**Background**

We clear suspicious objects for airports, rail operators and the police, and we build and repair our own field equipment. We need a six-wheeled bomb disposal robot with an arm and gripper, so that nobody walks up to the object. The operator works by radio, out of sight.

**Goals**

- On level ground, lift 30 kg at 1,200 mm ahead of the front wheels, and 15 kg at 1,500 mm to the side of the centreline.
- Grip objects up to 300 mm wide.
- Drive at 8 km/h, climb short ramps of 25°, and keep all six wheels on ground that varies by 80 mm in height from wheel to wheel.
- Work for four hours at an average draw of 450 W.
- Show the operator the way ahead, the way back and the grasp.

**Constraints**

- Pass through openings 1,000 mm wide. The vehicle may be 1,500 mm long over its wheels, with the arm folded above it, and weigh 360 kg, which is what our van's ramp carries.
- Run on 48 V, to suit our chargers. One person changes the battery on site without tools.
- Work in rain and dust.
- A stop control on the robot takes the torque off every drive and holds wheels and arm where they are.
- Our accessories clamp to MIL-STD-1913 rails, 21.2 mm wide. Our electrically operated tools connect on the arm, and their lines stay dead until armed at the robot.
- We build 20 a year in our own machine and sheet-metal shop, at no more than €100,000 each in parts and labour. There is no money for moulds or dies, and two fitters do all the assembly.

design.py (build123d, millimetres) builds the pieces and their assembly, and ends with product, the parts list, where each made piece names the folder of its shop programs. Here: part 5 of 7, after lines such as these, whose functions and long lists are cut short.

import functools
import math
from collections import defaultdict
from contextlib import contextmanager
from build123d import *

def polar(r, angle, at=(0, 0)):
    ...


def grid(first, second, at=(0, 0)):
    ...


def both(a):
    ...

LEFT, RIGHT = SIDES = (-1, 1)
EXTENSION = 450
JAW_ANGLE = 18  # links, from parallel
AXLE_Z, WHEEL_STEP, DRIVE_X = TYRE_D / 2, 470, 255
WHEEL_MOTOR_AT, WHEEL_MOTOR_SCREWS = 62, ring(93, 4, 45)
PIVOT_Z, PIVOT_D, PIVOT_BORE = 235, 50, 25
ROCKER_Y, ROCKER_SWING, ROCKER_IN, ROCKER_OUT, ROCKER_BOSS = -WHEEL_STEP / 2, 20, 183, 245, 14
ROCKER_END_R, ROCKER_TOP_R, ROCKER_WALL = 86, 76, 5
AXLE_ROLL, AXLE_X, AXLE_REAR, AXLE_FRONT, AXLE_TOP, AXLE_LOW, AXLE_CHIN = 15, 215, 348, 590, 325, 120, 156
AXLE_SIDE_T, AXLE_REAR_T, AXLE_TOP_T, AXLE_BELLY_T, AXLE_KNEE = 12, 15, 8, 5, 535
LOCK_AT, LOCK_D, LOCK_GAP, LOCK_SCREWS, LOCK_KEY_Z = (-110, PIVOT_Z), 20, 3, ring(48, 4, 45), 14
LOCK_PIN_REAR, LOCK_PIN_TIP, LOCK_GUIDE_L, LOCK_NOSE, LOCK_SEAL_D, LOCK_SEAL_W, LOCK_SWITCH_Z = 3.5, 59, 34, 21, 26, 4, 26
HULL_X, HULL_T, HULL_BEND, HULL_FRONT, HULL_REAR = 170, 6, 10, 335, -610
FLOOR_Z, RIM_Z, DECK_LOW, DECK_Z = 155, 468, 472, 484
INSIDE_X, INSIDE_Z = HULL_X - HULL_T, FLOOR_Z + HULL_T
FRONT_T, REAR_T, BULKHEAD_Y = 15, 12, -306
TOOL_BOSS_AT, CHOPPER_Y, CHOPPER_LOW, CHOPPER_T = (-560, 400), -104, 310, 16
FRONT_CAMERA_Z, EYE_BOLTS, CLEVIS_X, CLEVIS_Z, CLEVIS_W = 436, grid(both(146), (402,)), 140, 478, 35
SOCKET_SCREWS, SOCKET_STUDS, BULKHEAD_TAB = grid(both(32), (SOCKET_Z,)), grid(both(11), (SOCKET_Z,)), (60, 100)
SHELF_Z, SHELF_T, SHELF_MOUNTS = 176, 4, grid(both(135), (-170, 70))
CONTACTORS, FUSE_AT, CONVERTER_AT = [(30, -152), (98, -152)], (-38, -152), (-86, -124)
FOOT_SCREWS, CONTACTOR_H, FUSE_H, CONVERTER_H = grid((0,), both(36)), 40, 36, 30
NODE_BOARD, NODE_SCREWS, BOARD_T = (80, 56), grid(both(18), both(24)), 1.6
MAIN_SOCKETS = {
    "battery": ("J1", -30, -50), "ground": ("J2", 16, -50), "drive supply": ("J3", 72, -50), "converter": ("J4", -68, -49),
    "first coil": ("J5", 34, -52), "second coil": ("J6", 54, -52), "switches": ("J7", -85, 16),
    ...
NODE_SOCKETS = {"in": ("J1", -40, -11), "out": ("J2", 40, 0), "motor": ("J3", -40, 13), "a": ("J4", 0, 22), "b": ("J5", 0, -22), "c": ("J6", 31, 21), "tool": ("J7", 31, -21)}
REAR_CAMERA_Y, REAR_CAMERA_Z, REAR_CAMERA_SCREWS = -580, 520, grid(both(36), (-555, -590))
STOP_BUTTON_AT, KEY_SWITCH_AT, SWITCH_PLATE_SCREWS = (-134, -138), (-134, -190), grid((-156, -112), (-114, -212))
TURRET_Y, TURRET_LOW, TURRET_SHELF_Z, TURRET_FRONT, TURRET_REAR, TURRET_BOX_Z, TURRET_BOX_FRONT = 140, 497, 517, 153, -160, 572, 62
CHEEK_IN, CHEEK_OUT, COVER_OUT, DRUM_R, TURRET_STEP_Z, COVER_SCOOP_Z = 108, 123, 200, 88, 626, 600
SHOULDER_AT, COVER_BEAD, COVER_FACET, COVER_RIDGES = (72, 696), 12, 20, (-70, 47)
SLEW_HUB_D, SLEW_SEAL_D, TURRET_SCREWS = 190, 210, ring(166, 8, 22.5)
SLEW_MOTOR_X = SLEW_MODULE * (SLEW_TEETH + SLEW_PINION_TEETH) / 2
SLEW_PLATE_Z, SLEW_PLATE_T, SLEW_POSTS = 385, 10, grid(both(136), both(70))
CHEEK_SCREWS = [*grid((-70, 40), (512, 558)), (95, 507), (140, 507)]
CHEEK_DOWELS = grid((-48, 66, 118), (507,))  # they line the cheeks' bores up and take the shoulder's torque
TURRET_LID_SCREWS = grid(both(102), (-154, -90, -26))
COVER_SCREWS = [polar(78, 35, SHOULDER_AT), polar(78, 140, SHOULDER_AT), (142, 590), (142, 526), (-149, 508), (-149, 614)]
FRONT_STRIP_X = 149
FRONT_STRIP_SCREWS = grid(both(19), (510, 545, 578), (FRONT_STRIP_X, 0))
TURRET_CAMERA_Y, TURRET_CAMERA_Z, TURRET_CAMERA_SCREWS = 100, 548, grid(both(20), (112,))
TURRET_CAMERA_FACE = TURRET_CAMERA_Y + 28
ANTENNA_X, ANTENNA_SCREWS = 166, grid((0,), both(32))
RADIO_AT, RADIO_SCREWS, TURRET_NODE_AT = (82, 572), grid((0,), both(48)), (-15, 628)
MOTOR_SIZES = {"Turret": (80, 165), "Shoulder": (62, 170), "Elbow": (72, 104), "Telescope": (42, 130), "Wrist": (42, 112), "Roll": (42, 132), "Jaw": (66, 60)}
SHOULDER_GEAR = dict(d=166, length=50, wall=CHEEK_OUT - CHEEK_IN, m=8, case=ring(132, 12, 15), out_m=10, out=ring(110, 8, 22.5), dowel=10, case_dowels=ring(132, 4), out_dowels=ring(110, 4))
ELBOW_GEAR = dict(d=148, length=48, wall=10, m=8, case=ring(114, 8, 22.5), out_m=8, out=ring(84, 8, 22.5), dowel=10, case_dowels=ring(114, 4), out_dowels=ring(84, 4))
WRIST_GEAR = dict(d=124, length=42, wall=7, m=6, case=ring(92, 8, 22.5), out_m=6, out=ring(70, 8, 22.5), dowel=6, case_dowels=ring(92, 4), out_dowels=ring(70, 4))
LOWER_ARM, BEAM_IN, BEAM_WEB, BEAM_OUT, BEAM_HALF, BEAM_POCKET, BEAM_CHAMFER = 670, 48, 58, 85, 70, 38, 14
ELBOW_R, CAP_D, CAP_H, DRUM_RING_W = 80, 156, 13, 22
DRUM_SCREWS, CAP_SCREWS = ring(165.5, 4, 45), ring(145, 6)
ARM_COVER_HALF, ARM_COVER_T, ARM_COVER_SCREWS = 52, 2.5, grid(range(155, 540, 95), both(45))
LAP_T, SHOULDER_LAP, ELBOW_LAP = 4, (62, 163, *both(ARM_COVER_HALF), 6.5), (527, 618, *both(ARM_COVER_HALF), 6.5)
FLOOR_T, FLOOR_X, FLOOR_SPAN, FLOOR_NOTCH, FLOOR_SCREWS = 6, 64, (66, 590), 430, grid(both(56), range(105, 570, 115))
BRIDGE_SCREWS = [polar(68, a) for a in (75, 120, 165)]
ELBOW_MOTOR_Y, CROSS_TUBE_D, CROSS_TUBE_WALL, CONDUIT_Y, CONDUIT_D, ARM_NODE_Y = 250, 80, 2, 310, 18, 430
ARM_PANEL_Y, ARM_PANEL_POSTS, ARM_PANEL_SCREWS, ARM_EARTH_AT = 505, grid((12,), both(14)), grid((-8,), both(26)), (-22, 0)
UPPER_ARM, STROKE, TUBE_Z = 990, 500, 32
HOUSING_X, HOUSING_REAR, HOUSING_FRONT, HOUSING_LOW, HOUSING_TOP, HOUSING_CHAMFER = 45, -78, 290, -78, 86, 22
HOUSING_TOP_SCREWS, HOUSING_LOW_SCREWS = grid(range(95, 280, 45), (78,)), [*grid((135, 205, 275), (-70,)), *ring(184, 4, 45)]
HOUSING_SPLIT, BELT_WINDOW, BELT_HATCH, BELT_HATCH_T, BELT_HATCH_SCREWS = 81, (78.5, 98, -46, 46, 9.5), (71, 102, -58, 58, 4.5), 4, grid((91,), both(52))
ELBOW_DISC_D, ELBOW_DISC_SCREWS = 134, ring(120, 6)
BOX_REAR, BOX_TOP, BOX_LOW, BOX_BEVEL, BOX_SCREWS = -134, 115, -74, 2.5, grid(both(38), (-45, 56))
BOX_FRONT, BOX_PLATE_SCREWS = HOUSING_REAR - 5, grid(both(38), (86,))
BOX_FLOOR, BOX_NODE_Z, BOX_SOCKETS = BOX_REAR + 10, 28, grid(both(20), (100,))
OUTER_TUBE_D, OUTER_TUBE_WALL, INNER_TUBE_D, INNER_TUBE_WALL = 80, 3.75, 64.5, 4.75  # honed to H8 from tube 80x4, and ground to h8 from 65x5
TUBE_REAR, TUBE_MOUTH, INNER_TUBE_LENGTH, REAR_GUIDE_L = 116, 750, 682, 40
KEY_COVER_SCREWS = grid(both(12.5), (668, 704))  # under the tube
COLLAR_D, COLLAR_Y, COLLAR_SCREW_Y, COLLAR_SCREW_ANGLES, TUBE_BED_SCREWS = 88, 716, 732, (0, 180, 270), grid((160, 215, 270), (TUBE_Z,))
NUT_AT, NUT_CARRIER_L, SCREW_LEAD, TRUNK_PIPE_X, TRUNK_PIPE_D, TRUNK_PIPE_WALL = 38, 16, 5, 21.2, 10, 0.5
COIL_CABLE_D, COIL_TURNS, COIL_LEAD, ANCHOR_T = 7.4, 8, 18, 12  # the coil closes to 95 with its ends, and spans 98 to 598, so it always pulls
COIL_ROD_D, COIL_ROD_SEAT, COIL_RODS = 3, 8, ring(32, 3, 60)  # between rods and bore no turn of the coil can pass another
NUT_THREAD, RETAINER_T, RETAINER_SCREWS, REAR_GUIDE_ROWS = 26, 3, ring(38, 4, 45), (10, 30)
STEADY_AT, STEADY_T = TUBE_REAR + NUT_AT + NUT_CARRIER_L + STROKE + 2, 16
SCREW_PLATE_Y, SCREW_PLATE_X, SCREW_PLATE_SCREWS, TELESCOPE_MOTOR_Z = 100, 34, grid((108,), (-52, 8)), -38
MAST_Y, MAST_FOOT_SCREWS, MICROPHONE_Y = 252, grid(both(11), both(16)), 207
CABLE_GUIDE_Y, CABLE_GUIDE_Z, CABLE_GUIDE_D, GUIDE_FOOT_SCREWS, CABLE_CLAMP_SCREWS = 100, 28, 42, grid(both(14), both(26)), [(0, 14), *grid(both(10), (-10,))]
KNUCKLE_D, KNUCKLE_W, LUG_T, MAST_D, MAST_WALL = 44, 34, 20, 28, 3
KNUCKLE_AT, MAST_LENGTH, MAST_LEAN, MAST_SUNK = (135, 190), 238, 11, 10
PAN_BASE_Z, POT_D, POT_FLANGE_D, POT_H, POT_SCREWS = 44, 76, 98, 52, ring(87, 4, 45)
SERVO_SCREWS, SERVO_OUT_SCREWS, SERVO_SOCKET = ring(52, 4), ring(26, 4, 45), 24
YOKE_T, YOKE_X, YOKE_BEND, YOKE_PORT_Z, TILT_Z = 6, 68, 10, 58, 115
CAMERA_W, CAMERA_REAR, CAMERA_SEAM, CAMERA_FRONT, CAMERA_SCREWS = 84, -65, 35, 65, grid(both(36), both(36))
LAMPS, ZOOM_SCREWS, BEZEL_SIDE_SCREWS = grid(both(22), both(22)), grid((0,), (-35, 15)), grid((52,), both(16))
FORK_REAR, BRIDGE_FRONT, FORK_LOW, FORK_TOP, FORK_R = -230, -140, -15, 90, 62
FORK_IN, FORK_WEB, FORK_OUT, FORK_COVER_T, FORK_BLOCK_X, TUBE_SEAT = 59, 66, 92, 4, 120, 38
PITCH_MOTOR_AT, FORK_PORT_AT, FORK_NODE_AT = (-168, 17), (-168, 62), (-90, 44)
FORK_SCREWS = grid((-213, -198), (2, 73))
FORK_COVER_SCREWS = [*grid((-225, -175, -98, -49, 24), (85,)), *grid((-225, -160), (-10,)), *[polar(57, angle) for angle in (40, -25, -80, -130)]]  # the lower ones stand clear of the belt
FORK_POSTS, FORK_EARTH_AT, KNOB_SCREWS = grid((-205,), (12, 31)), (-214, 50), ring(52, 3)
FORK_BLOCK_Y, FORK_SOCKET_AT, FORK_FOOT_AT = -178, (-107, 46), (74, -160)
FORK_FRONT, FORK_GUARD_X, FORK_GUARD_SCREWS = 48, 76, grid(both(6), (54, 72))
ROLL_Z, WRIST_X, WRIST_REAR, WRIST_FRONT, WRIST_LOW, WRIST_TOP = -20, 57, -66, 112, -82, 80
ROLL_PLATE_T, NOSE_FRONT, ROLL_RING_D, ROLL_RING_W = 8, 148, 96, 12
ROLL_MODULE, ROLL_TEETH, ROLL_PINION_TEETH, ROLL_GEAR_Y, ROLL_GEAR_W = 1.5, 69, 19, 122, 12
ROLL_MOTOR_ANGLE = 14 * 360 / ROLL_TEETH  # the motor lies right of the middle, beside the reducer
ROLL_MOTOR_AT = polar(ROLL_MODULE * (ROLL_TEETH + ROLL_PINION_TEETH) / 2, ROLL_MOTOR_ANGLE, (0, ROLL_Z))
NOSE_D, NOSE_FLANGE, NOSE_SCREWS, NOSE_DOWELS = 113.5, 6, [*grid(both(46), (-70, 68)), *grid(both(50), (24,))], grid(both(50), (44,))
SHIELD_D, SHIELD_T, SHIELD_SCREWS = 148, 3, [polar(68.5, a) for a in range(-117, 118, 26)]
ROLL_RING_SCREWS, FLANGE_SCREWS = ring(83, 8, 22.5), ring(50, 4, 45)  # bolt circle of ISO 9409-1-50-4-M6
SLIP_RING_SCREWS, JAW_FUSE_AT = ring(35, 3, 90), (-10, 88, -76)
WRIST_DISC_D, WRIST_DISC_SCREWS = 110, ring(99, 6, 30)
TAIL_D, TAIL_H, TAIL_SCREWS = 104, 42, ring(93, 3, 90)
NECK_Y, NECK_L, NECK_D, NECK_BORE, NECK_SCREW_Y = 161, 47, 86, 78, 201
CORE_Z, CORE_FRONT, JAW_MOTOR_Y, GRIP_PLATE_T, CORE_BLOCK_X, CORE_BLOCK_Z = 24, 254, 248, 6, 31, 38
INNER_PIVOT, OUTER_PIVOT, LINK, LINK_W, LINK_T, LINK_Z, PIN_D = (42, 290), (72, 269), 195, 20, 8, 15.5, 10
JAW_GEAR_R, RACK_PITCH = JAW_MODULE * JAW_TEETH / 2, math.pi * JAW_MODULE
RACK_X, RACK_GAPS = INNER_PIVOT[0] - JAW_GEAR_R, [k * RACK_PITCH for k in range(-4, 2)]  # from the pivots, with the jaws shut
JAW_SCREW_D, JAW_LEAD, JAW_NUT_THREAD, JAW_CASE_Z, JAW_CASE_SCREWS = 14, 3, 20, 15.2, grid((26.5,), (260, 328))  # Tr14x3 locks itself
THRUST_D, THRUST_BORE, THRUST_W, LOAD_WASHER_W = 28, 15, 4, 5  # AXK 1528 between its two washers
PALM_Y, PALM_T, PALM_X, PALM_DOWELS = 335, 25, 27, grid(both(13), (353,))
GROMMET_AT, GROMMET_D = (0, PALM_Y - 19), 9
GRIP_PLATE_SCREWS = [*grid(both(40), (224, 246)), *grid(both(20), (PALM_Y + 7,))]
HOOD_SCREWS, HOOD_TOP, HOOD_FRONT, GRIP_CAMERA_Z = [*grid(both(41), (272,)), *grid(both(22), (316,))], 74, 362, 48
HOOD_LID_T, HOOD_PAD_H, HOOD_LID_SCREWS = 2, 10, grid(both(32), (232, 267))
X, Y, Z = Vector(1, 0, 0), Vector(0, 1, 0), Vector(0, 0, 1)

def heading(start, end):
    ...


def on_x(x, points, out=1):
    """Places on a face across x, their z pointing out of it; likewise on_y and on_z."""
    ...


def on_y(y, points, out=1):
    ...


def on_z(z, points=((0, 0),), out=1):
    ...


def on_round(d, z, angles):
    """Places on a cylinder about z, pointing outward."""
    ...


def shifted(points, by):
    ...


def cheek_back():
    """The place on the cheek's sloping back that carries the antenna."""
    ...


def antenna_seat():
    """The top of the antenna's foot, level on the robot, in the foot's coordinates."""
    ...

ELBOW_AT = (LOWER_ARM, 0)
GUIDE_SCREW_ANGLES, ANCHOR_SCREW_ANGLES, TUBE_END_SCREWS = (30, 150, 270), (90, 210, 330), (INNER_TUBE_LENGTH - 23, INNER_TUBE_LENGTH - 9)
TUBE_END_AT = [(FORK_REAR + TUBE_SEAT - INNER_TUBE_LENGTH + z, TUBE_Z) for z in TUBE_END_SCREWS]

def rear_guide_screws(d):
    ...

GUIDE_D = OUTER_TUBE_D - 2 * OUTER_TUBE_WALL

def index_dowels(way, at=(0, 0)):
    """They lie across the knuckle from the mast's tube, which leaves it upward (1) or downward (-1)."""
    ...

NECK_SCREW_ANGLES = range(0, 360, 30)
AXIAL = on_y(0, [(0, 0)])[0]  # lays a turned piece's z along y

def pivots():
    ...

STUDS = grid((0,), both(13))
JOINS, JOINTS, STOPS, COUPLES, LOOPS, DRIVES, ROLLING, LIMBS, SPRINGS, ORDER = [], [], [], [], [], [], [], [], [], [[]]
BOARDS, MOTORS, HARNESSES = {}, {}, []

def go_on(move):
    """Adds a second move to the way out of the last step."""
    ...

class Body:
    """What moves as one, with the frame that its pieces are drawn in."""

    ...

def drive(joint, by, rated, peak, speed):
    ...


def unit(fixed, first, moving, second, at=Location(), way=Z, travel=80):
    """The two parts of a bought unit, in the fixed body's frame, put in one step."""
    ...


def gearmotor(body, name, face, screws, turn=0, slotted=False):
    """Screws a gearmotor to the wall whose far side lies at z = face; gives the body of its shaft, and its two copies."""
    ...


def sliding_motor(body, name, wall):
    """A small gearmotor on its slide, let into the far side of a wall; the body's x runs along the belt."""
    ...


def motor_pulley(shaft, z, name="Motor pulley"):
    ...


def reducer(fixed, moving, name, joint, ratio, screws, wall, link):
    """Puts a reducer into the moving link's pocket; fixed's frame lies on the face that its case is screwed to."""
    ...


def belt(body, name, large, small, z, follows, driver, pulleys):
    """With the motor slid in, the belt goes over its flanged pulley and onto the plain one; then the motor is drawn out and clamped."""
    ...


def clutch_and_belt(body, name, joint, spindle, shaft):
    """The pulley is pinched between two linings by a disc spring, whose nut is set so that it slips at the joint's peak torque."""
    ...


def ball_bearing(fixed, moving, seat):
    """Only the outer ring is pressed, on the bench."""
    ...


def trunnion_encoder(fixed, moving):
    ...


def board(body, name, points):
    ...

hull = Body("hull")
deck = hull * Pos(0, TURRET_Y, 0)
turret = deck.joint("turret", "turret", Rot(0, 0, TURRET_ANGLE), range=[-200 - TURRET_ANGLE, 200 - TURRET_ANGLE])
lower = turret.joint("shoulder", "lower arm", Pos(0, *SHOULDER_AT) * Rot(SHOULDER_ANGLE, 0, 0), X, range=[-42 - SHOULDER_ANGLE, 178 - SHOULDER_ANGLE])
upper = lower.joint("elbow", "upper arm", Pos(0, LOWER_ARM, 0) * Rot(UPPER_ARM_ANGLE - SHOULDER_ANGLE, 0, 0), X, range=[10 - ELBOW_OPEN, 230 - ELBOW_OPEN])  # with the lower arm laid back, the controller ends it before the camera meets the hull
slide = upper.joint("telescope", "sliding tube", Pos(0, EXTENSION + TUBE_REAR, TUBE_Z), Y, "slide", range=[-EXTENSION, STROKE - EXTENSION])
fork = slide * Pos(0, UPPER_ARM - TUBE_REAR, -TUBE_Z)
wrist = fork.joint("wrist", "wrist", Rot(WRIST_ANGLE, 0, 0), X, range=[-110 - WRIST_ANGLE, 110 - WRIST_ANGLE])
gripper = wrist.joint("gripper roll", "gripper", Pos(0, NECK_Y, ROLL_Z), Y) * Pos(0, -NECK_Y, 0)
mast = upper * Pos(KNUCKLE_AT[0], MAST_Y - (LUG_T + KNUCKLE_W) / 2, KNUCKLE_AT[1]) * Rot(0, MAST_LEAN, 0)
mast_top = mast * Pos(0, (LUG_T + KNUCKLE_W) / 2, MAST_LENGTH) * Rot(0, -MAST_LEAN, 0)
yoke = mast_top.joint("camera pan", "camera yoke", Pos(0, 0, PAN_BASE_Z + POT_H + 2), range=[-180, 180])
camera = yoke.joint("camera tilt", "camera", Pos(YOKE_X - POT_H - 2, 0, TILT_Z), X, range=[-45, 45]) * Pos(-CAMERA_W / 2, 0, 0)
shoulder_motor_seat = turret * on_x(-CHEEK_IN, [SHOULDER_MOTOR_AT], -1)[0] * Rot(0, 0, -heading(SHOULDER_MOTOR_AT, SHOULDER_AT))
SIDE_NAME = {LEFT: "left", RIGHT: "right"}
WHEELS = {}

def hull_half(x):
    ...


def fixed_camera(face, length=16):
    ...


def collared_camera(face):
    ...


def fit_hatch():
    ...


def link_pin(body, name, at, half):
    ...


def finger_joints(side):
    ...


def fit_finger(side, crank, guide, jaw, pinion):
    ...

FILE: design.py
def fit_jaw_gear(shaft, cranks):
    """The screw draws a rack with two rows of teeth back between the fingers' pinions; its pull goes through the load washer into the palm."""
    axis, per_degree = gripper * AXIAL, math.radians(JAW_GEAR_R)
    rack = gripper.joint("jaw rack", "jaw rack", Pos(0, INNER_PIVOT[1] + per_degree * JAW_ANGLE, 0), Y, "slide")
    spindle = shaft * Pos(0, 0, -JAW_MOTOR_Y)
    with axis.aside("jaw gear", travel=60):
        bar = rack.put("Jaw rack")
        pair = [spindle.place("Jaw screw"), rack.place("Jaw nut", on_y(RACK_GAPS[-1], [(0, 0)])[0])]
        axis.step(pair, travel=120)
        gripper.put("Jaw case", Rot(0, 180, 0))
        left, right = [crank.put("Jaw pinion") for crank in cranks]
        gripper.put("Jaw case")
        gripper.screws("Sunk M4x25", [Rot(0, flip, 0) * at for flip in (0, 180) for at in on_z(JAW_CASE_Z, JAW_CASE_SCREWS)])
        axis.put("Thrust bearing", Pos(0, 0, PALM_Y))
        spindle.put("Thrust collar", Pos(0, 0, PALM_Y))
        axis.put("Thrust bearing", Pos(0, 0, PALM_Y + 2 * THRUST_W))
        axis.put("Grip force sensor", Pos(0, 0, PALM_Y + 3 * THRUST_W))
    COUPLES.extend([{"follows": "jaw rack", "drive": "jaws", "ratio": per_degree, "between": [bar, right]},
                    {"follows": "left finger", "drive": "jaw rack", "ratio": 1 / per_degree, "between": [left, bar]},
                    {"follows": "jaw motor", "drive": "jaw rack", "ratio": -360 / JAW_LEAD, "between": pair, "unit": True}])
    return left, right


def build_gripper():
    gripper.put("Gripper core")
    axis, fingers = gripper * AXIAL, [finger_joints(side) for side in SIDES]
    shaft, motor = gearmotor(axis * Pos(0, 0, JAW_MOTOR_Y), "Jaw", CORE_FRONT - JAW_MOTOR_Y, "Sunk M5x16")
    pinions = fit_jaw_gear(shaft, [crank for crank, _, _ in fingers])
    with axis.aside("palm", travel=60):
        palm = gripper.put("Palm block")
        axis.put("Collar bush", Pos(0, 0, PALM_Y + 3 * THRUST_W + LOAD_WASHER_W), -Z, press=palm)
    for side, finger, pinion in zip(SIDES, fingers, pinions):
        fit_finger(side, *finger, pinion)
    for side in SIDES:
        plate, face = gripper.put("Gripper plate", Rot(0, 90 - 90 * side, 0) * Pos(0, 0, CORE_Z)), side * (CORE_Z + GRIP_PLATE_T)
        gripper.dowels("6x14", on_z(face, PALM_DOWELS, side), plate, palm)
        gripper.screws("Sunk M6x16", on_z(face, GRIP_PLATE_SCREWS, side))
    for at in pivots():
        link_pin(gripper, "Finger pin", at, CORE_Z + GRIP_PLATE_T)
    gripper.put("Grommet", Pos(*GROMMET_AT, CORE_Z), glue=plate)
    wire_gripper()
    with gripper.aside("hood"):
        gripper.put("Gripper hood")
        fixed_camera(gripper * on_y(HOOD_FRONT, [(0, GRIP_CAMERA_Z)])[0], 6)
    gripper.screws("Cap M4x30", on_z(HOOD_TOP - 20, HOOD_SCREWS))
    gripper.put("Hood lid")
    gripper.screws("Button M3x6", on_z(HOOD_TOP + HOOD_LID_T, HOOD_LID_SCREWS))
    drive("jaws", motor, 390, 450, 3.4)  # 0.255 Nm x 100 at 77% gives 19.6 Nm at the screw, 16.1 kN at the teeth and 1000 N on each jaw


def fit_roll_drive():
    axis, spindle = wrist * Pos(0, 0, ROLL_Z) * AXIAL, gripper * AXIAL
    with axis.aside("roll drive", travel=170):
        wrist.put("Roll plate")
        shaft, motor = gearmotor(wrist * on_y(WRIST_FRONT, [ROLL_MOTOR_AT])[0], "Roll", ROLL_PLATE_T, "Sunk M4x16", turn=-ROLL_MOTOR_ANGLE)
        pinion = shaft.put("Roll pinion", Pos(0, 0, ROLL_GEAR_Y - WRIST_FRONT))
        rotor = spindle.place("Slip ring rotor", Pos(0, 0, WRIST_FRONT))
        axis.step([axis.place("Slip ring stator", Pos(0, 0, WRIST_FRONT) * Rot(180, 0, 0)), rotor], -Z)
        wrist.screws("Button M3x10", on_y(WRIST_FRONT - 3, shifted(SLIP_RING_SCREWS, (0, ROLL_Z)), -1))
        sleeve = spindle.put("Drive sleeve", Pos(0, 0, ROLL_GEAR_Y + 4), glue=rotor)  # the gear turns the rotor through rubber, which spares its bearings
    with axis.aside("wrist nose"):
        nose = wrist.put("Wrist nose")
        wrist.put("Roll pinion bearing", on_y(ROLL_GEAR_Y + ROLL_GEAR_W + 0.3, [ROLL_MOTOR_AT])[0], -Z, press=nose)
        unit(axis, "Roll bearing outer", spindle, "Roll bearing inner", Pos(0, 0, NOSE_FRONT))
        axis.screws("Cap M5x16", on_z(NOSE_FRONT + ROLL_RING_W - 6, ROLL_RING_SCREWS))
        gear = spindle.put("Roll gear", Pos(0, 0, ROLL_GEAR_Y), -Z)
        spindle.put("Gripper neck", Pos(0, 0, NECK_Y))
        spindle.screws("Cap M6x35", on_z(ROLL_GEAR_Y + 12, FLANGE_SCREWS, -1))
    flange = WRIST_FRONT + ROLL_PLATE_T + NOSE_FLANGE
    wrist.dowels("6x24", on_y(flange, NOSE_DOWELS), nose, "Roll plate-1", "Wrist body-1")
    wrist.screws("Cap M5x25", on_y(flange, NOSE_SCREWS))
    JOINS.append([sleeve, gear, "press"])
    COUPLES.append({"follows": "roll motor", "drive": "gripper roll", "ratio": -ROLL_TEETH / ROLL_PINION_TEETH, "between": [pinion, gear]})
    drive("gripper roll", motor, 50, 75, 60)  # 0.14 Nm x 566 at 70% gives 55; the gearhead passes 14 Nm, 21 at the peak


def build_fork():
    """The wrist, and the fork's cheeks closed round it."""
    left, right = fork * on_x(-FORK_IN, [(0, 0)], -1)[0], fork * on_x(FORK_IN, [(0, 0)])[0]
    wrist.put("Wrist body")
    spindle = reducer(left, wrist, "Wrist", "wrist", 100, "Cap M6x20", 8, "Wrist body-1")
    wrist.put("Wrist shield", way=-X)
    wrist.screws("Button M4x8", on_x(1 - WRIST_X, SHIELD_SCREWS, -1))
    wrist.put("Wrist tail", on_y(WRIST_REAR, [(0, ROLL_Z)], -1)[0])
    wrist.screws("Cap M4x20", on_y(WRIST_REAR - TAIL_H + 28, shifted(TAIL_SCREWS, (0, ROLL_Z)), -1), 60)
    inside = tie_mount(wrist, "Wrist body-1", (36, 42, -34), -X, Y, TRUNK_D, Y)
    wrist.put("Jaw fuse", Pos(*JAW_FUSE_AT), Y, glue="Wrist body-1")
    fit_roll_drive()
    wrist.put("Wrist trunnion", on_x(WRIST_X, [(0, 0)])[0])
    wrist.screws("Sunk M5x16", on_x(WRIST_X, WRIST_DISC_SCREWS))
    with left.aside("left fork cheek"):
        fork.put("Left fork cheek")
        bridge = fork.put("Fork bridge", way=X)
        HOLDS["fork socket"] = tie_mount(fork, bridge, (30, BRIDGE_FRONT - 4, 64), -Y, -X, SIGNAL_D, X)
        HOLDS["fork bridge"].update(tie_mount(fork, bridge, (26, -172, FORK_TOP - 6), -Z, X, TRUNK_D, X), after="@fork")
        fork.screws("Sunk M6x20", on_x(-FORK_WEB, FORK_SCREWS, -1))
        shaft, motor = sliding_motor(fork * on_x(-FORK_IN, [PITCH_MOTOR_AT], -1)[0] * Rot(0, 0, -heading(PITCH_MOTOR_AT, (0, 0))), "Wrist", WRIST_GEAR["wall"])
    left.screws("Sunk M6x16", on_z(WRIST_GEAR["wall"], WRIST_GEAR["case"]))
    left.spring_pins("6x16", on_z(WRIST_GEAR["wall"], WRIST_GEAR["case_dowels"]), "Left fork cheek-1", "Wrist reducer case-1")
    with right.aside("right fork cheek"):
        ball_bearing(right, wrist, fork.put("Right fork cheek"))
        board(fork * on_x(FORK_WEB, [FORK_NODE_AT])[0], "Node board", NODE_SCREWS)
    fork.screws("Sunk M6x20", on_x(FORK_WEB, FORK_SCREWS))
    trunnion_encoder(right, wrist)
    clutch_and_belt(fork, "Wrist", "wrist", spindle, shaft)
    wire_fork(inside)
    drive("wrist", motor, 200, 300, 19)  # 0.24 Nm x 1892 at 65% gives 295; a level gripper takes 180 with 30 kg, 280 with 50 kg


def build_telescope():
    tube, barrel = slide * AXIAL, upper * Pos(0, 0, TUBE_Z) * AXIAL
    inner = tube.put("Sliding tube")
    with tube.aside("lead nut", -Z, 700):
        carrier = tube.put("Nut carrier", Pos(0, 0, NUT_AT))
        screw = barrel.joint("lead screw", "lead screw", Pos(0, 0, TUBE_REAR)) * Rot(180, 0, 0)
        pair = [screw.place("Lead screw"), tube.place("Lead nut", Pos(0, 0, NUT_AT))]
        tube.step(pair, -Z, 700)
        for at in COIL_RODS:
            tube.put("Coil rod", Pos(*at), travel=20, glue=carrier)
        pipe = barrel.put("Trunk pipe", Pos(TRUNK_PIPE_X, 0), travel=700)
        steady = barrel.put("Screw steady", Pos(0, 0, STEADY_AT), glue=pipe)
        barrel.put("Cable bush", Pos(TRUNK_PIPE_X, 0, STEADY_AT + STEADY_T / 2), press=steady)
        anchor = tube.put("Coil anchor", Pos(0, 0, INNER_TUBE_LENGTH - ANCHOR_T))
        tube.put("Cable bush", Pos(0, -TRUNK_PIPE_X, INNER_TUBE_LENGTH - ANCHOR_T), press=anchor)
        wire_coil()
    tube.screws("Sunk M4x12", on_round(INNER_TUBE_D - 1, NUT_AT + NUT_CARRIER_L / 2, GUIDE_SCREW_ANGLES))
    tube.screws("Sunk M4x12", on_round(INNER_TUBE_D - 1, INNER_TUBE_LENGTH - ANCHOR_T / 2, ANCHOR_SCREW_ANGLES))
    rear = tube.put("Rear guide", way=-Z, travel=600)
    tube.screws("Sunk M4x8", rear_guide_screws(GUIDE_D - 1))
    barrel.put("Outer tube", travel=1200)
    front = barrel.put("Front guide", travel=700)
    barrel.put("Telescope key", way=Y, travel=30)
    barrel.put("Wiper", Pos(0, 0, TUBE_MOUTH + 3), travel=600)
    barrel.put("Tube collar", travel=600)
    barrel.screws("Sunk M4x10", on_round(COLLAR_D - 1, COLLAR_SCREW_Y, COLLAR_SCREW_ANGLES))
    barrel.put("Key cover", way=Y, travel=30)
    barrel.screws("Sunk M4x10", on_y(COLLAR_D / 2, KEY_COVER_SCREWS))
    with upper.aside("telescope drive", -Y):
        plate = upper.put("Screw plate")
        outer_ring, inner_ring = unit(barrel, "Screw bearing outer", screw, "Screw bearing inner", Pos(0, 0, TUBE_REAR - 12))
        JOINS.extend([[outer_ring, plate, "press"], [inner_ring, pair[0], "press"], [pipe, plate, "glue"]])
        barrel.put("Bearing retainer", Pos(0, 0, TUBE_REAR))
        barrel.screws("Button M4x12", on_z(TUBE_REAR + RETAINER_T, RETAINER_SCREWS))
        shaft, motor = sliding_motor(upper * on_y(TUBE_REAR, [(0, TELESCOPE_MOTOR_Z)], -1)[0] * Rot(0, 0, 90), "Telescope", TUBE_REAR - SCREW_PLATE_Y)
    screw.put("Screw spacer", Pos(0, 0, 12))
    screw.put("Parallel key", way=X)
    belt(upper, "Telescope", screw, shaft, 19, "telescope motor", "lead screw", [motor_pulley(shaft, 17), motor_pulley(screw, 17, "Screw pulley")])
    COUPLES.insert(0, {"follows": "lead screw", "drive": "telescope", "ratio": -360 / SCREW_LEAD, "between": pair, "unit": True})
    STOPS.extend([{"joint": "telescope", "at": -EXTENSION, "between": [inner, plate]}, {"joint": "telescope", "at": STROKE - EXTENSION, "between": [rear, front]}])
    drive("telescope", motor, 2400, 3600, 50)  # 0.24 Nm x 10 on a lead of 5 at 83% gives 2500; with 30 kg the greased guides drag 1800 at full stroke

def build_arm(shoulder):
    """The upper arm, and the lower arm's beams closed round its elbow."""
    left, right = lower * on_x(-BEAM_IN, [ELBOW_AT], -1)[0], lower * on_x(BEAM_IN, [ELBOW_AT])[0]
    HOLDS["telescope motor"] = tie_mount(upper, upper.put("Right elbow housing"), (SCREW_PLATE_X, 238, -24), -X, Y, MOTOR_D)
    with upper.aside("telescope", -X, 100):
        build_telescope()
    wire_telescope_motor()
    upper.put("Elbow ring", way=-X)
    upper.put("Left elbow housing", way=-X)
    upper.put("Belt hatch", way=-X)
    upper.screws("Sunk M4x10", on_x(-HOUSING_X, BELT_HATCH_SCREWS, -1))
    upper.screws("Cap M5x25", on_x(-15, HOUSING_TOP_SCREWS + HOUSING_LOW_SCREWS, -1))
    upper.screws("Sunk M5x20", [at for side in SIDES for at in on_x(side * HOUSING_X, SCREW_PLATE_SCREWS, side)])
    upper.screws("Sunk M4x8", [at for side in SIDES for at in on_x(side * (HOUSING_X - 0.5), TUBE_BED_SCREWS, side)])
    spindle = reducer(left, upper, "Elbow", "elbow", 159, "Cap M8x25", 10, "Right elbow housing-1")
    upper.put("Elbow trunnion", on_x(HOUSING_X, [(0, 0)])[0])
    upper.screws("Sunk M5x16", on_x(HOUSING_X, ELBOW_DISC_SCREWS))
    with left.aside("left beam"):
        lower.put("Left beam")
        shoulder_spindle = reducer(shoulder, lower, "Shoulder", "shoulder", 191, "Sunk M10x25", BEAM_WEB - BEAM_IN, "Left beam-1")
        shaft, motor = gearmotor(lower * on_x(-BEAM_IN - 2, [(ELBOW_MOTOR_Y, 0)], -1)[0], "Elbow", ELBOW_GEAR["wall"] - 2, "Cap M5x20", slotted=True)
        lower.put("Cross tube", Pos(0, ELBOW_MOTOR_Y, 0), X, 150)
        lower.put("Wire conduit", Pos(0, CONDUIT_Y, 0), X)
    left.screws("Sunk M8x20", on_z(ELBOW_GEAR["wall"], ELBOW_GEAR["case"]))
    left.spring_pins("10x20", on_z(ELBOW_GEAR["wall"], ELBOW_GEAR["case_dowels"]), "Left beam-1", "Elbow reducer case-1")
    with right.aside("right beam"):
        ball_bearing(right, upper, lower.put("Right beam"))
        lower.put("Drum bridge", way=-X)
        lower.screws("Sunk M5x20", on_x(BEAM_WEB, BRIDGE_SCREWS))
        board(lower * on_x(BEAM_WEB, [(ARM_NODE_Y, 0)])[0], "Node board", NODE_SCREWS)
    lower.put("Arm floor")
    lower.screws("Sunk M5x16", on_z(BEAM_HALF, FLOOR_SCREWS))
    trunnion_encoder(right, upper)
    clutch_and_belt(lower, "Elbow", "elbow", spindle, shaft * Pos(0, 0, -2))
    wire_lower_arm()
    lower.put("Elbow lap plate", Pos(-BEAM_OUT, 0), -X, glue="Left beam-1")
    with lower.aside("left arm cover", -X, 60):
        lower.put("Left arm cover")
        panel = lower * on_x(-BEAM_OUT - ARM_COVER_T, [(ARM_PANEL_Y, 0)], -1)[0]
        panel.put("Terminal panel")
        panel.screws("Button M4x8", on_z(-ARM_COVER_T, ARM_PANEL_SCREWS, -1))
        panel.screws("Button M4x6", on_z(10, [ARM_EARTH_AT]))
        for post, at in zip(("Red terminal", "Black terminal"), on_z(10, ARM_PANEL_POSTS)):
            panel.put(post, at)
    lower.screws("Button M4x16", on_x(-BEAM_OUT - ARM_COVER_T, ARM_COVER_SCREWS, -1))
    drive("elbow", motor, 1050, 1600, 14.7)  # 1.27 Nm x 1224 at 74% gives 1150; full stretch with 30 kg takes 970, and 90 to start
    return shoulder_spindle


def fit_turret():
    left, right = turret * on_x(-CHEEK_IN, [SHOULDER_AT], -1)[0], turret * on_x(CHEEK_IN, [SHOULDER_AT])[0]
    turret.put("Turret hub")
    with turret.aside("turret body"):
        box = turret.put("Turret body")
        turret.put("Sealing grommet", on_y(TURRET_BOX_FRONT, [(0, TURRET_CAMERA_Z)], -1)[0], -Z, 20, glue=box)
        turret.put("Turret camera housing")
        turret.screws("Cap M4x20", on_z(TURRET_LOW + 8, TURRET_CAMERA_SCREWS, -1))
        collared_camera(turret * on_y(TURRET_CAMERA_FACE, [(0, TURRET_CAMERA_Z)])[0])
    turret.screws("Cap M8x60", on_z(TURRET_SHELF_Z, TURRET_SCREWS))
    with right.aside("right cheek"):
        ball_bearing(right, lower, turret.put("Right cheek"))
        board(turret * on_x(CHEEK_OUT, [TURRET_NODE_AT])[0] * Rot(0, 0, 90), "Node board", NODE_SCREWS)
    turret.dowels("12x30", on_x(CHEEK_OUT, CHEEK_DOWELS), "Right cheek-1", box)
    turret.screws("Sunk M8x25", on_x(CHEEK_OUT, CHEEK_SCREWS))
    turret.put("Radio", on_x(CHEEK_OUT, [RADIO_AT])[0])
    turret.screws("Button M4x10", on_x(CHEEK_OUT + 4, shifted(RADIO_SCREWS, RADIO_AT)))
    wire_turret()
    fit_hatch()
    with left.aside("arm", travel=400):
        spindle = build_arm(left)
        lower.put("Shoulder lap plate", Pos(BEAM_OUT - LAP_T, 0), X, glue="Right beam-1")
        lower.put("Shoulder trunnion", on_x(BEAM_OUT, [(0, 0)])[0])
        lower.screws("Cap M4x20", on_x(BEAM_OUT + DRUM_RING_W - 10, DRUM_SCREWS))
    with left.aside("left cheek", travel=250):
        turret.put("Left cheek")
        shaft, motor = gearmotor(shoulder_motor_seat, "Shoulder", SHOULDER_GEAR["wall"], "Cap M5x25", slotted=True)
    turret.dowels("12x30", on_x(-CHEEK_OUT, CHEEK_DOWELS, -1), "Left cheek-1", box)
    turret.screws("Sunk M8x25", on_x(-CHEEK_OUT, CHEEK_SCREWS + shifted(SHOULDER_GEAR["case"], SHOULDER_AT), -1))
    left.spring_pins("10x24", on_z(SHOULDER_GEAR["wall"], SHOULDER_GEAR["case_dowels"]), "Left cheek-1", "Shoulder reducer case-1")
    trunnion_encoder(right, lower)
    clutch_and_belt(turret, "Shoulder", "shoulder", spindle, shaft)
    wire_shoulder(right)
    turret.put("Turret lid", way=-Y, travel=230)
    turret.screws("Button M4x10", on_z(TURRET_BOX_Z + 3, TURRET_LID_SCREWS), then=Vector(turret.way(-Y)) * 230)
    drive("shoulder", motor, 1650, 2450, 10)  # 1.59 Nm x 1807 at 74% gives 2120; full stretch with 30 kg takes 1490, and 120 to start


def fit_hand():
    with fork.aside("fork", Y):
        build_fork()
    fork.screws("Cap M5x16", [at for side in SIDES for at in on_x(side * (FORK_IN - 15.5), TUBE_END_AT, side)])
    wire_telescope()
    with gripper.aside("gripper", Y, 100):
        build_gripper()
    (gripper * AXIAL).screws("Button M5x10", on_round(NECK_D, NECK_SCREW_Y, NECK_SCREW_ANGLES))


def camera_servo(pot, moving, name):
    """A servo in its pot; gives the moving body in the pot's frame, for the screws that hold the load."""
    pot.put("Servo pot")
    copies = unit(pot, "Camera servo", moving, "Camera servo output", Pos(0, 0, POT_H - 4), -Z)
    pot.screws("Sunk M3x10", on_z(POT_H, SERVO_SCREWS))
    drive(name, copies, 3, 6, 60)
    return Body(moving.name, pot.frame)


def fit_mast():
    bracket = upper.put("Mast bracket", Pos(0, MAST_Y, 0))
    for at in on_y(MAST_Y + LUG_T / 2, index_dowels(1, KNUCKLE_AT), -1):
        upper.put("Dowel 5x26", at, press=bracket)
    upper.screws("Cap M5x16", on_z(HOUSING_TOP + 8, shifted(MAST_FOOT_SCREWS, (0, MAST_Y))))
    upper.put("Microphone", Pos(0, MICROPHONE_Y, HOUSING_TOP))
    upper.screws("Cap M5x16", on_z(HOUSING_TOP + 8, grid(both(14), (MICROPHONE_Y,))))
    upper.put("Cable guide", Pos(0, CABLE_GUIDE_Y, HOUSING_TOP))
    upper.screws("Cap M5x12", on_z(HOUSING_TOP + 6, shifted(GUIDE_FOOT_SCREWS, (0, CABLE_GUIDE_Y))))
    with mast.aside("mast", -Y, 60):
        tube = mast.put("Mast tube")
        for z, turn in ((0, -90), (MAST_LENGTH, 90)):
            mast.put("Mast knuckle", Pos(0, 0, z) * Rot(0, turn, 0) * AXIAL, -X, weld=tube)
    mast.put("Star knob", on_y(-KNUCKLE_W / 2, [(0, 0)], -1)[0])
    pan_pot, tilt_pot = mast_top * Pos(0, 0, PAN_BASE_Z), yoke * on_x(YOKE_X, [(0, TILT_Z)], -1)[0]
    with mast_top.aside("camera head", Y):
        output = camera_servo(pan_pot, yoke, "camera pan")
        yoke.put("Camera yoke")
        output.screws("Cap M4x20", on_z(POT_H - 12, SERVO_OUT_SCREWS, -1))
        yoke.put("Grommet", on_x(YOKE_X, [(0, YOKE_PORT_Z)])[0], travel=20, glue="Camera yoke-1")
        wire_pan(pan_pot, tilt_pot, [yoke.put("Sealing grommet", at, travel=20, glue="Camera yoke-1") for at in (Location(), *on_x(YOKE_X, [(0, TILT_Z - SERVO_SOCKET)]))])
        base = mast_top.put("Pan base", way=-Z)
        pan_pot.put("Sealing grommet", Pos(0, -SERVO_SOCKET, -10), -Z, 20, glue=base)
        for at in on_y(LUG_T / 2, index_dowels(-1), -1):
            mast_top.put("Dowel 5x26", at, press=base)
        pan_pot.screws("Button M4x16", on_z(-10, POT_SCREWS, -1))
        with tilt_pot.aside("camera"):
            output = camera_servo(tilt_pot, camera, "camera tilt")
            camera.put("Camera case", way=-X)
            output.screws("Cap M4x20", on_z(POT_H - 12, SERVO_OUT_SCREWS, -1))
            camera.put("Camera grommet", on_x(CAMERA_W / 2, [(0, 0)], -1)[0], travel=12, glue="Camera case-1")
            go_on(Vector(camera.way(Y)) * 60)
            camera.put("Zoom camera", way=Y, travel=110)
            camera.screws("Sunk M3x10", on_z(-CAMERA_W / 2, ZOOM_SCREWS, -1))
            wire_camera(tilt_pot)
        tilt_pot.screws("Button M4x12", on_z(-YOKE_T, POT_SCREWS, -1))
        with camera.aside("camera bezel", Y, 60):
            bezel = camera.put("Camera bezel")
            camera.put("Lamp ring", on_y(CAMERA_FRONT - 6, [(0, 0)])[0], -Z, glue=bezel)
            camera.put("Camera window", on_y(CAMERA_FRONT - 3, [(0, 0)])[0], glue=bezel)
            camera.screws("Button M3x5", [at for side in SIDES for at in on_x(side * CAMERA_W / 2, BEZEL_SIDE_SCREWS, side)])
        camera.screws("Cap M3x30", on_y(CAMERA_FRONT - 6, CAMERA_SCREWS))
    mast.put("Star knob", on_y(-KNUCKLE_W / 2, [(0, MAST_LENGTH)], -1)[0])


def close_covers():
    with upper.aside("elbow box", -Y, 100):
        upper.put("Elbow box")
        board(upper * on_y(BOX_FLOOR, [(0, BOX_NODE_Z)])[0] * Rot(0, 0, -90), "Node board", NODE_SCREWS)
        with upper.aside("elbow box plate", Y, 60):
            upper.put("Elbow box plate")
            for name, at in zip(("Cable gland", "Accessory socket"), on_y(HOUSING_REAR, BOX_SOCKETS)):
                upper.put(name, at)
            wire_elbow_box()
        upper.screws("Button M4x12", on_y(HOUSING_REAR, BOX_PLATE_SCREWS))
    upper.screws("Cap M4x50", on_y(BOX_REAR + 16, BOX_SCREWS, -1))
    guide = upper * Pos(0, CABLE_GUIDE_Y, HOUSING_TOP + CABLE_GUIDE_Z)
    guide.put("Cable clamp", way=-X, travel=30)
    guide.screws("Button M4x16", on_x(-8, CABLE_CLAMP_SCREWS, -1))
    lower.put("Elbow lap plate", Pos(BEAM_OUT - LAP_T, 0), X, glue="Right beam-1")
    lower.put("Right arm cover", way=X, travel=10)
    go_on(Vector(lower.way(Y)) * LOWER_ARM)
    lower.screws("Button M4x16", on_x(BEAM_OUT + ARM_COVER_T, ARM_COVER_SCREWS))
    for side, name in zip(SIDES, ("Left", "Right")):
        out = X * side
        lower.put("Elbow cap", on_x(side * BEAM_OUT, [ELBOW_AT], side)[0])
        lower.screws("Cap M4x16", on_x(side * (BEAM_OUT + CAP_H - 4), shifted(CAP_SCREWS, ELBOW_AT), side))
        face = FORK_OUT + FORK_COVER_T
        if side == LEFT:
            with fork.aside("left fork cover", out, 80):
                fork.put("Left fork cover")
                for post, at in zip(("Black terminal", "Red terminal"), on_x(-FORK_BLOCK_X, FORK_POSTS, -1)):
                    fork.put(post, at)
                fork.screws("Button M4x6", on_x(-FORK_BLOCK_X, [FORK_EARTH_AT], -1))
                fork.put("Accessory socket", on_y(FORK_BLOCK_Y, [FORK_SOCKET_AT])[0], travel=30)
        else:
            fork.put("Right fork cover", way=out)
        fork.put("Fork guard", Pos(side * FORK_GUARD_X, 0), Y, 30)
        fork.screws("Cap M4x12", on_y(FORK_FRONT + 5, shifted(FORK_GUARD_SCREWS, (side * FORK_GUARD_X, 0))))
        fork.put("Fork foot", on_z(FORK_LOW, [(side * FORK_FOOT_AT[0], FORK_FOOT_AT[1])], -1)[0])
        fork.screws("Button M3x10", on_x(side * face, FORK_COVER_SCREWS, side))
        fork.put("Clutch cap", on_x(side * (face + 4), [(0, 0)], side)[0])
        fork.screws("Cap M3x10", on_x(side * (face + 8), KNOB_SCREWS, side))
        with turret.aside(f"{name.lower()} cheek cover", out, 100):
            turret.put(f"{name} cheek cover")
            foot = turret * Pos(side * ANTENNA_X, 0, 0) * cheek_back()
            foot.put("Antenna foot")
            foot.screws("Button M4x10", on_z(4, ANTENNA_SCREWS))
            foot.put("Antenna", antenna_seat())
        turret.screws("Cap M5x60", on_x(side * (COVER_OUT - 26), COVER_SCREWS, side))
        for y, way in ((TURRET_FRONT + 1, 1), (TURRET_REAR - 1, -1)):  # the same strip serves at the rear
            turret.put("Front strip", Pos((side - 1) * FRONT_STRIP_X, y - 1 - TURRET_FRONT), Y * way, 30)
            turret.screws("Button M3x6", on_y(y + way, [(side * x, z) for x, z in FRONT_STRIP_SCREWS], way))



LEAD_D, RISER_D, TRUNK_D, MOTOR_D, SIGNAL_D = 7.6, 7.6, 6.6, 5.2, 3.2
BATTERY_AMPS, CONTACT_AMPS, TRUNK_CONTACT_AMPS = 80, 7, 5.5  # a Micro-Fit 3.0 contact's on AWG18, with four loaded in a motor's plug and six in the trunk's
MAIN, TURRET_NODE, ARM_NODE, FORK_NODE, ELBOW_NODE = "Main board-1", *[f"Node board-{k}" for k in (1, 2, 3, 4)]
CAN = [("CANH", "AWG26 yellow PTFE twisted pair", 0.05), ("CANL", "AWG26 green PTFE twisted pair", 0.05)]
VIDEO = [("VIDEO_P", "AWG26 white PTFE twisted pair", 0.02), ("VIDEO_N", "AWG26 blue PTFE twisted pair", 0.02)]
SIGNAL_PINS = [("+24V", "AWG26 orange PTFE", 0.5), ("GND", "AWG26 black PTFE", 0.5), *CAN, *VIDEO]
SENSOR_PINS = SIGNAL_PINS[:4]
RUN_PIN, FIRE_PIN = ("RUN24", "AWG26 violet PTFE", 0.5), ("FIRE24", "AWG26 brown PTFE", 0.1)
TOOL_PINS = [("TOOL", "AWG24 red PTFE", 1), ("TOOL_RETURN", "AWG24 black PTFE", 1)]
HOLDS = {}
FREE_LENGTHS = {  # from hold to hold, run by run
    "Battery lead": [135],
    "Ground lead": [160, 85],
    "Fuse link": [48],
    "Contactor link": [48],
    "Drive supply": [78],
    "Logic supply": [69],
    "First coil": [100],
    "Second coil": [105],
    "Converter": [110],
    "Chopper": [220, 71],
    "Front camera": [135, 95, 245, 115],
    "Axle lock": [125, 115],
    "Lock switch": [100, 112],
    "Turret motor": [110, 175],
    "Left rear wheel": [140, 395, 135],
    "Left middle wheel": [170, 398, 135],
    "Right rear wheel": [140, 395, 135],
    "Right middle wheel": [170, 398, 135],
    "Left front wheel": [160, 390, 170],
    "Right front wheel": [160, 390, 170],
    "Switches": [395, 110, 110],
    "Rear camera": [435, 140, 140, 110],
    "Turret encoder": [240, 70],
    "Turret trunk": [115, 130, 435, 110, 150],
    "Turret camera": [225, 90, 65],
    "Radio": [80],
    "Left antenna": [460],
    "Right antenna": [170],
    "Left deck socket": [550, 90],
    "Right deck socket": [550, 90],
    "Telescope motor": [455, 75],
    "Elbow motor": [55, 95],
    "Elbow encoder": [135, 160],
    "Arm tool line": [345, 145, 90, 90],
    "Shoulder trunk": [70, 560, 293, 175, 40],
    "Shoulder encoder": [130, 65],
    "Wrist motor": [145],
    "Wrist encoder": [70, 70],
    "Wrist trunk": [200, 60, 80, 195],
    "Fork tool line": [300, 95, 105],
    "Fork socket": [130, 200],
    "Elbow trunk": [85, 88, 570, 288],
    "Telescope trunk": [837, 26, 1120, 10, 48, 100],
    "Slip ring": [120],
    "Grip force": [65, 80],
    "Gripper camera": [150],
    "Camera pan": [80, 160, 72],
    "Camera tilt": [100],
    "Lamp": [105],
    "Elbow socket": [105],
    "Mast": [120, 180, 255, 135, 140],
    "Microphone": [105, 180, 110],
}


def power_pins(net, count, amps=7, size="AWG18"):
    """Each pole on count cores side by side."""
    return [(net, f"{size} red PTFE", amps)] * count + [("GND", f"{size} black PTFE", amps)] * count


def motor_pins(net="MOTOR48", *core):
    return [*power_pins(net, 2, *core), RUN_PIN, *SENSOR_PINS[1:]]


def fused(socket, volts=48):
    """The net behind a socket's own fuse."""
    return socket.upper().replace(" ", "_") + str(volts)


def outlet_pins(socket, amps=0.5, ways=6):
    """A signal socket: 24 V behind its own fuse, CAN, and on six ways the video pair."""
    return [(fused(socket, 24), "AWG26 orange PTFE", amps), ("GND", "AWG26 black PTFE", amps), *CAN, *VIDEO][:ways]


TRUNK_PINS = [*power_pins("ARM48", 3, 5), ("+24V", "AWG22 orange PTFE", 3.3), ("GND", "AWG22 black PTFE", 3.3), RUN_PIN, FIRE_PIN, *CAN, *VIDEO]
JAW_PINS = [*power_pins("JAW48", 1, 2.4, "AWG20"), SIGNAL_PINS[0], RUN_PIN, *CAN, *VIDEO]  # ways 1 to 8 on both sides of the slip ring
CHOPPER_PINS = power_pins(fused("chopper"), 2)
STOP_PINS = [("+24V", "AWG24 orange PTFE", 1), ("RUN24", "AWG24 violet PTFE", 1), ("+24V", "AWG24 orange PTFE", 0.25), ("COIL2", "AWG24 grey PTFE", 0.25)]
KEY_PINS = [("ENABLE", "AWG24 white PTFE", 0.01), ("GND", "AWG24 black PTFE", 0.01), ("COIL2", "AWG24 grey PTFE", 0.1), ("KEY24", "AWG24 brown PTFE", 0.1)]
ARM_PINS = [("ARM24" if net == "+24V" else net, *rest) for net, *rest in TRUNK_PINS]
CORES = {"AWG26": (0.14, 0.87), "AWG24": (0.2, 1), "AWG22": (0.34, 1.15), "AWG18": (0.82, 1.7)}  # mm2, and diameter over the PTFE


def last_put():
    return next(step["put"][-1] for step in reversed(ORDER[-1]) if "put" in step)


def tie_mount(body, on, at, up, along, bundle, way=None):
    """Bonds a mount to a face, and gives the hold of the cable that is tied to it."""
    copy = body.place("Tie mount", Location(Plane(at, x_dir=along, z_dir=up)))
    body.step([copy], way or up, 330 if body.name == "hull" else 100)
    JOINS.append([copy, on, "glue"])
    return {"tie": copy, "at": body.point(*(Vector(at) + up * (4 + bundle / 2))), "along": body.way(along)}


def spot(body, at, along, /, **held):
    return {**held, "at": body.point(*at), "along": body.way(along)}


def socket(board, name, **more):
    rating = {"amps": CONTACT_AMPS} if name.endswith(("wheel", "motor", "chopper", "converter")) else {"amps": TRUNK_CONTACT_AMPS} if name in ("arm", "in", "out") else {}
    return {"board": board, "ref": (MAIN_SOCKETS if board == MAIN else NODE_SOCKETS)[name][0], "keyed": "printed sleeve with the socket's number", **rating, **more}


def above(board, name, height):
    return BOARDS[board].point(*(MAIN_SOCKETS if board == MAIN else NODE_SOCKETS)[name][1:], height)


def end(body, on, by, at, out, row=None, **more):
    return {"on": on, "by": by, "at": body.point(*at), "out": body.way(out), **({"row": body.way(row)} if row else {}), **({"amps": CONTACT_AMPS} if "Micro-Fit" in by else {}), **more}


def motor_end(name, **more):
    return end(MOTORS[name], f"{name} motor-1", "Micro-Fit 2x4", (0, 0, 0), -Z, X, **more)


def led(body, *points):
    return [body.point(*p) for p in points]


def wires(pins, first="a", second="b", at=None):
    """One wire for each pin; at lists the pins that they take at the first end."""
    return [[net, f"{first}.{(at or range(1, 15))[k]}", f"{second}.{k + 1}", size, amps] for k, (net, size, amps) in enumerate(pins)]


def multicore(pins, first="a", second="b", at=None):
    """The same cores in one thin jacket."""
    cores = [[net, a.split(".")[1], b.split(".")[1], f"{size.split()[1]} {CORES[size[:5]][0]} mm2", amps] for net, a, b, size, amps in wires(pins, first, second, at)]
    sections, across = zip(*[CORES[size[:5]] for _, size, _ in pins])
    return [{"kind": f"{len(pins)}x{min(sections)} PTFE twisted pair robot cable", "d": round(1.2 * math.hypot(*across) + 0.6, 1), "from": first, "to": second, "cores": cores}]


def harness(name, ends, runs, cores, holds=None, covers=None):
    """A run lists ends, holds and points; a hold may stand in it without a name."""
    holds, lengths, laid = dict(holds or {}), iter(FREE_LENGTHS.get(name, ())), []
    for k, run in enumerate(runs):
        via = []
        for item in run:
            if isinstance(item, dict):
                holds[f"hold {len(holds) + 1}"], item = item, f"hold {len(holds) + 1}"
            via += [item, next(lengths, 0)] if isinstance(item, str) and item is not run[-1] else [item]
        laid.append({"via": via, **(covers or {}).get(k, {})})
    HARNESSES.append({"name": name, "after": last_put(), "ends": ends, "holds": holds, "runs": laid,
                      "wires": [c for c in cores if isinstance(c, list)], "cables": [c for c in cores if isinstance(c, dict)]})


def cable(name, pins, first, *way, to):
    """One wire or one jacketed cable from plug to plug."""
    harness(name.capitalize(), {"a": first, "b": to}, [["a", *way, "b"]], [pins] if isinstance(pins, dict) else multicore(pins) if len(pins) > 1 else wires(pins))


def loom(name, pins, first, *way, to):
    """Loose wires, which bear a joint's twist; what is long enough to be tied down is sleeved."""
    harness(name.capitalize(), {"a": first, "b": to}, [["a", *way, "b"]], wires(pins), covers={0: {"cover": "braid"}} if any(isinstance(item, dict) for item in way) else None)


def wire_lock(lock):
    rear = LOCK_GUIDE_L + 95
    cable("lock switch", [(net, core, 0.01) for net, core, _ in (*SENSOR_PINS[:2], ("LOCKED", *VIDEO[0][1:]))], end(lock, "Lock actuator-1", "JST GH 3", (0, 11, rear), Z, X),
          *led(lock, (0, 22, rear + 24), (0, 34, rear + 6)), spot(lock, (0, 19.3, rear - 35), -Z, tie="Lock actuator-1"), *led(lock, (0, 40, 60), (0, 60, 42)),
          to=end(lock, "Lock switch-1", "lead", (0, 41, LOCK_SWITCH_Z), Y))


def wire_hull():
    shelf, plus, minus = hull * Pos(0, 0, SHELF_Z + SHELF_T), "16 mm2 red silicone", "16 mm2 black silicone"

    def stud(copy, at, k, height, out):
        return end(shelf, copy, "ring M5", (*shifted(STUDS, at)[k], height), out, Z)

    def pole(k, out):
        x, z = SOCKET_STUDS[k]
        return end(hull, "Battery socket-1", "ring M5", (x, BULKHEAD_Y + HULL_T + 16, z), out, Y)

    def terminal(name):
        return socket(MAIN, name, by="ring M5", out=hull.way(-Y))

    cable("battery lead", [("BAT48", plus, BATTERY_AMPS)], pole(0, -X), *led(hull, (-48, -260, 256), (-42, -205, 226)), to=stud("Main fuse-1", FUSE_AT, 0, FUSE_H, -Y))
    cable("ground lead", [("GND", minus, BATTERY_AMPS)], pole(1, -Z), *led(hull, (10, -260, 220), (-2, -205, 196)), tie_mount(shelf, "Electronics shelf-1", (-8, -150, 0), Z, Y, LEAD_D), to=terminal("ground"))
    cable("fuse link", [("BAT48", plus, BATTERY_AMPS)], stud("Main fuse-1", FUSE_AT, 1, FUSE_H + 1.5, X), to=stud("Contactor-1", CONTACTORS[0], 1, CONTACTOR_H, -X))
    cable("contactor link", [("LINK48", plus, BATTERY_AMPS)], stud("Contactor-1", CONTACTORS[0], 0, CONTACTOR_H, X), to=stud("Contactor-2", CONTACTORS[1], 0, CONTACTOR_H, -X))
    cable("drive supply", [("DRIVE48", plus, BATTERY_AMPS)], terminal("drive supply"), to=stud("Contactor-2", CONTACTORS[1], 1, CONTACTOR_H, (-1, 2, 0)))
    cable("logic supply", [("BAT48", plus, 3.5)], terminal("battery"), to=stud("Main fuse-1", FUSE_AT, 1, FUSE_H, Y))
    for k, (name, net, at) in enumerate(zip(("first coil", "second coil"), ("RUN24", "COIL2"), CONTACTORS), 1):
        cable(name, [(net, "AWG24 violet PTFE", 0.15), ("COIL_RETURN", "AWG24 grey PTFE", 0.15)], socket(MAIN, name), above(MAIN, name, 20), shelf.point(at[0] - 10 - 20 * (k - 1), -90, 26),
              to=end(shelf, f"Contactor-{k}", "lead", (*polar(22, 125, at), 14), (*polar(1, 125), 0)))
    cable("converter", [*power_pins("LOGIC48", 1, 3.2), *power_pins("CONVERTER24", 1, 5.8), ("ENABLE", "AWG26 brown PTFE", 0.01)], socket(MAIN, "converter"),
          *led(hull, (-70, -58, 228), (-80, -88, 245)), to=end(shelf, "Converter-1", "Micro-Fit 2x3", (CONVERTER_AT[0], CONVERTER_AT[1] + 18, CONVERTER_H), Z, X))
    cable("chopper", CHOPPER_PINS, socket(MAIN, "chopper"), above(MAIN, "chopper", 40), *led(hull, (-50, -34, 262), (-115, -36, 262)), HOLDS["chopper"],
          to=end(hull, "Brake chopper-1", "lead", (CHOPPER_T / 2 - INSIDE_X, CHOPPER_Y - 16, CHOPPER_LOW), -Z))
    cable("front camera", outlet_pins("front camera", 0.13), socket(MAIN, "front camera"), hull.point(-70, 70, 212), tie_mount(hull, hull_half(LEFT), (-72, 150, INSIDE_Z), Z, Y, SIGNAL_D), tie_mount(hull, hull_half(LEFT), (-68, 240, INSIDE_Z), Z, Y, SIGNAL_D), *led(hull, (-66, 292, 205), (-60, 305, 300)),
          tie_mount(hull, "Front plate-1", (-45, HULL_FRONT - FRONT_T, 370), -Y, Z, SIGNAL_D, Z), hull.point(-15, 296, 428), to=end(hull, "Camera module-1", "lead", (0, HULL_FRONT - 6, FRONT_CAMERA_Z), -Y))
    cable("axle lock", outlet_pins("axle lock", 0.43, 4), socket(MAIN, "axle lock"), hull.point(-95, 55, 215), tie_mount(hull, hull_half(LEFT), (LOCK_AT[0], 115, INSIDE_Z), Z, Y, SIGNAL_D),
          to=end(hull, "Lock actuator-1", "lead", (LOCK_AT[0], HULL_FRONT - FRONT_T - 129, LOCK_AT[1]), -Y))
    cable("turret motor", motor_pins(fused("turret motor")), socket(MAIN, "turret motor"), hull.point(92, 30, 228), tie_mount(hull, "Electronics shelf-1", (112, 72, SHELF_Z + SHELF_T), Z, Y, MOTOR_D), *led(hull, (88, 130, 175), (100, 172, 178)),
          to=end(deck, "Turret motor-1", "Micro-Fit 2x4", (SLEW_MOTOR_X, 0, SLEW_PLATE_Z - MOTOR_SIZES["Turret"][1]), -Z, X))
    HOLDS["under turret"] = tie_mount(hull, hull_half(RIGHT), (12, 108, INSIDE_Z), Z, Y, RISER_D)


def wheel_cable(name, number, at, *way):
    side = math.copysign(1, at[0])
    cable(name, motor_pins(fused(name)), socket(MAIN, name), above(MAIN, name, 34), *way, to=end(hull, f"Wheel motor-{number}", "Micro-Fit 2x4", at, -side * X, Z))


WHEEL_SOCKET_X, WHEEL_SOCKET_OFF = DRIVE_X + WHEEL_MOTOR_AT - 95, 40


def wire_rocker(side, rocker):
    for k, (axle, ahead) in enumerate((("rear", -1), ("middle", 1))):
        x, y = side * (129 + 12 * k), ROCKER_Y + 5 * ahead
        wheel_cable(f"{SIDE_NAME[side]} {axle} wheel", len(WHEELS) + k + 1, (side * WHEEL_SOCKET_X, ROCKER_Y + ahead * (WHEEL_STEP / 2 - WHEEL_SOCKET_OFF), AXLE_Z),
                    hull.point(x - side * 10, -55 + 18 * k, 218), tie_mount(hull, "Electronics shelf-1", (x, -120, SHELF_Z + SHELF_T), Z, -Y, MOTOR_D),
                    *led(hull, (x - side * 10, -168 - 12 * k, 204), (side * (70 + 10 * k), -198 - 10 * k, 226), (side * 96, y, PIVOT_Z), (side * 205, y, PIVOT_Z), (side * 224, y + ahead * 25, PIVOT_Z)),
                    tie_mount(Body(f"{SIDE_NAME[side]} rocker"), rocker, (side * (ROCKER_IN + ROCKER_WALL), ROCKER_Y + ahead * 95, PIVOT_Z), side * X, ahead * Y, MOTOR_D),
                    hull.point(side * 197, ROCKER_Y + ahead * 165, 245))


def wire_axle():
    for k, side in enumerate(SIDES):
        wheel_cable(f"{SIDE_NAME[side]} front wheel", len(WHEELS) + k + 1, (side * WHEEL_SOCKET_X, WHEEL_STEP - WHEEL_SOCKET_OFF, AXLE_Z),
                    hull.point(-45 + 20 * k, 80, 218), tie_mount(hull, hull_half(LEFT), (-48 + 18 * k, 160, INSIDE_Z), Z, Y, MOTOR_D),
                    *led(hull, (side * 5, 255, PIVOT_Z), (side * 5, 370, PIVOT_Z), (side * 35, 396, 228)),
                    tie_mount(Body("front axle"), "Axle back-1", (side * 110, AXLE_REAR + AXLE_REAR_T, 195), Y, side * X, MOTOR_D), hull.point(side * 160, 420, 190))


def wire_deck():
    def under(x, y, along):
        return tie_mount(hull, "Deck-1", (x, y, DECK_LOW), -Z, along, SIGNAL_D)

    harness("Switches", {"a": socket(MAIN, "switches"), **{name: end(hull, copy, "screw", (*at, DECK_Z - 39), -Z, Y, pitch=4) for name, copy, at in (("stop", "Stop button-1", STOP_BUTTON_AT), ("key", "Key switch-1", KEY_SWITCH_AT))}},
            [["a", *led(hull, (-70, -40, 330), (-45, -150, 410)), "tie"], ["tie", hull.point(-115, -146, 420), "stop"], ["tie", hull.point(-115, -182, 420), "key"]],
            multicore(STOP_PINS, second="stop") + multicore(KEY_PINS, second="key", at=(5, 6, 7, 8)), {"tie": tie_mount(hull, "Deck-1", (-75, -164, DECK_LOW), -Z, -X, TRUNK_D)}, {0: {"cover": "braid"}})
    cable("rear camera", outlet_pins("rear camera", 0.13), socket(MAIN, "rear camera"), *led(hull, (90, -30, 320), (70, -170, 420)), under(60, -260, -Y), under(30, -390, -Y), under(0, -520, -Y),
          *led(hull, (0, -558, 478), (0, -564, 510)), to=end(hull, "Camera module-2", "lead", (0, REAR_CAMERA_Y - 12, REAR_CAMERA_Z), Y))
    top = SLEW_PLATE_Z + SLEW_PLATE_T
    cable("turret encoder", outlet_pins("turret encoder", 0.05, 4), socket(MAIN, "turret encoder"), *led(hull, (58, 10, 290), (40, 30, 365)), tie_mount(deck, "Turret motor plate-1", (34, -72, SLEW_PLATE_Z), -Z, Y, SIGNAL_D), *led(deck, (34, -39, SLEW_PLATE_Z - 3), (34, -33, top + 2)),
          to=end(deck, "Encoder head-1", "lead", (34, -13, top + 3.5), -Y))
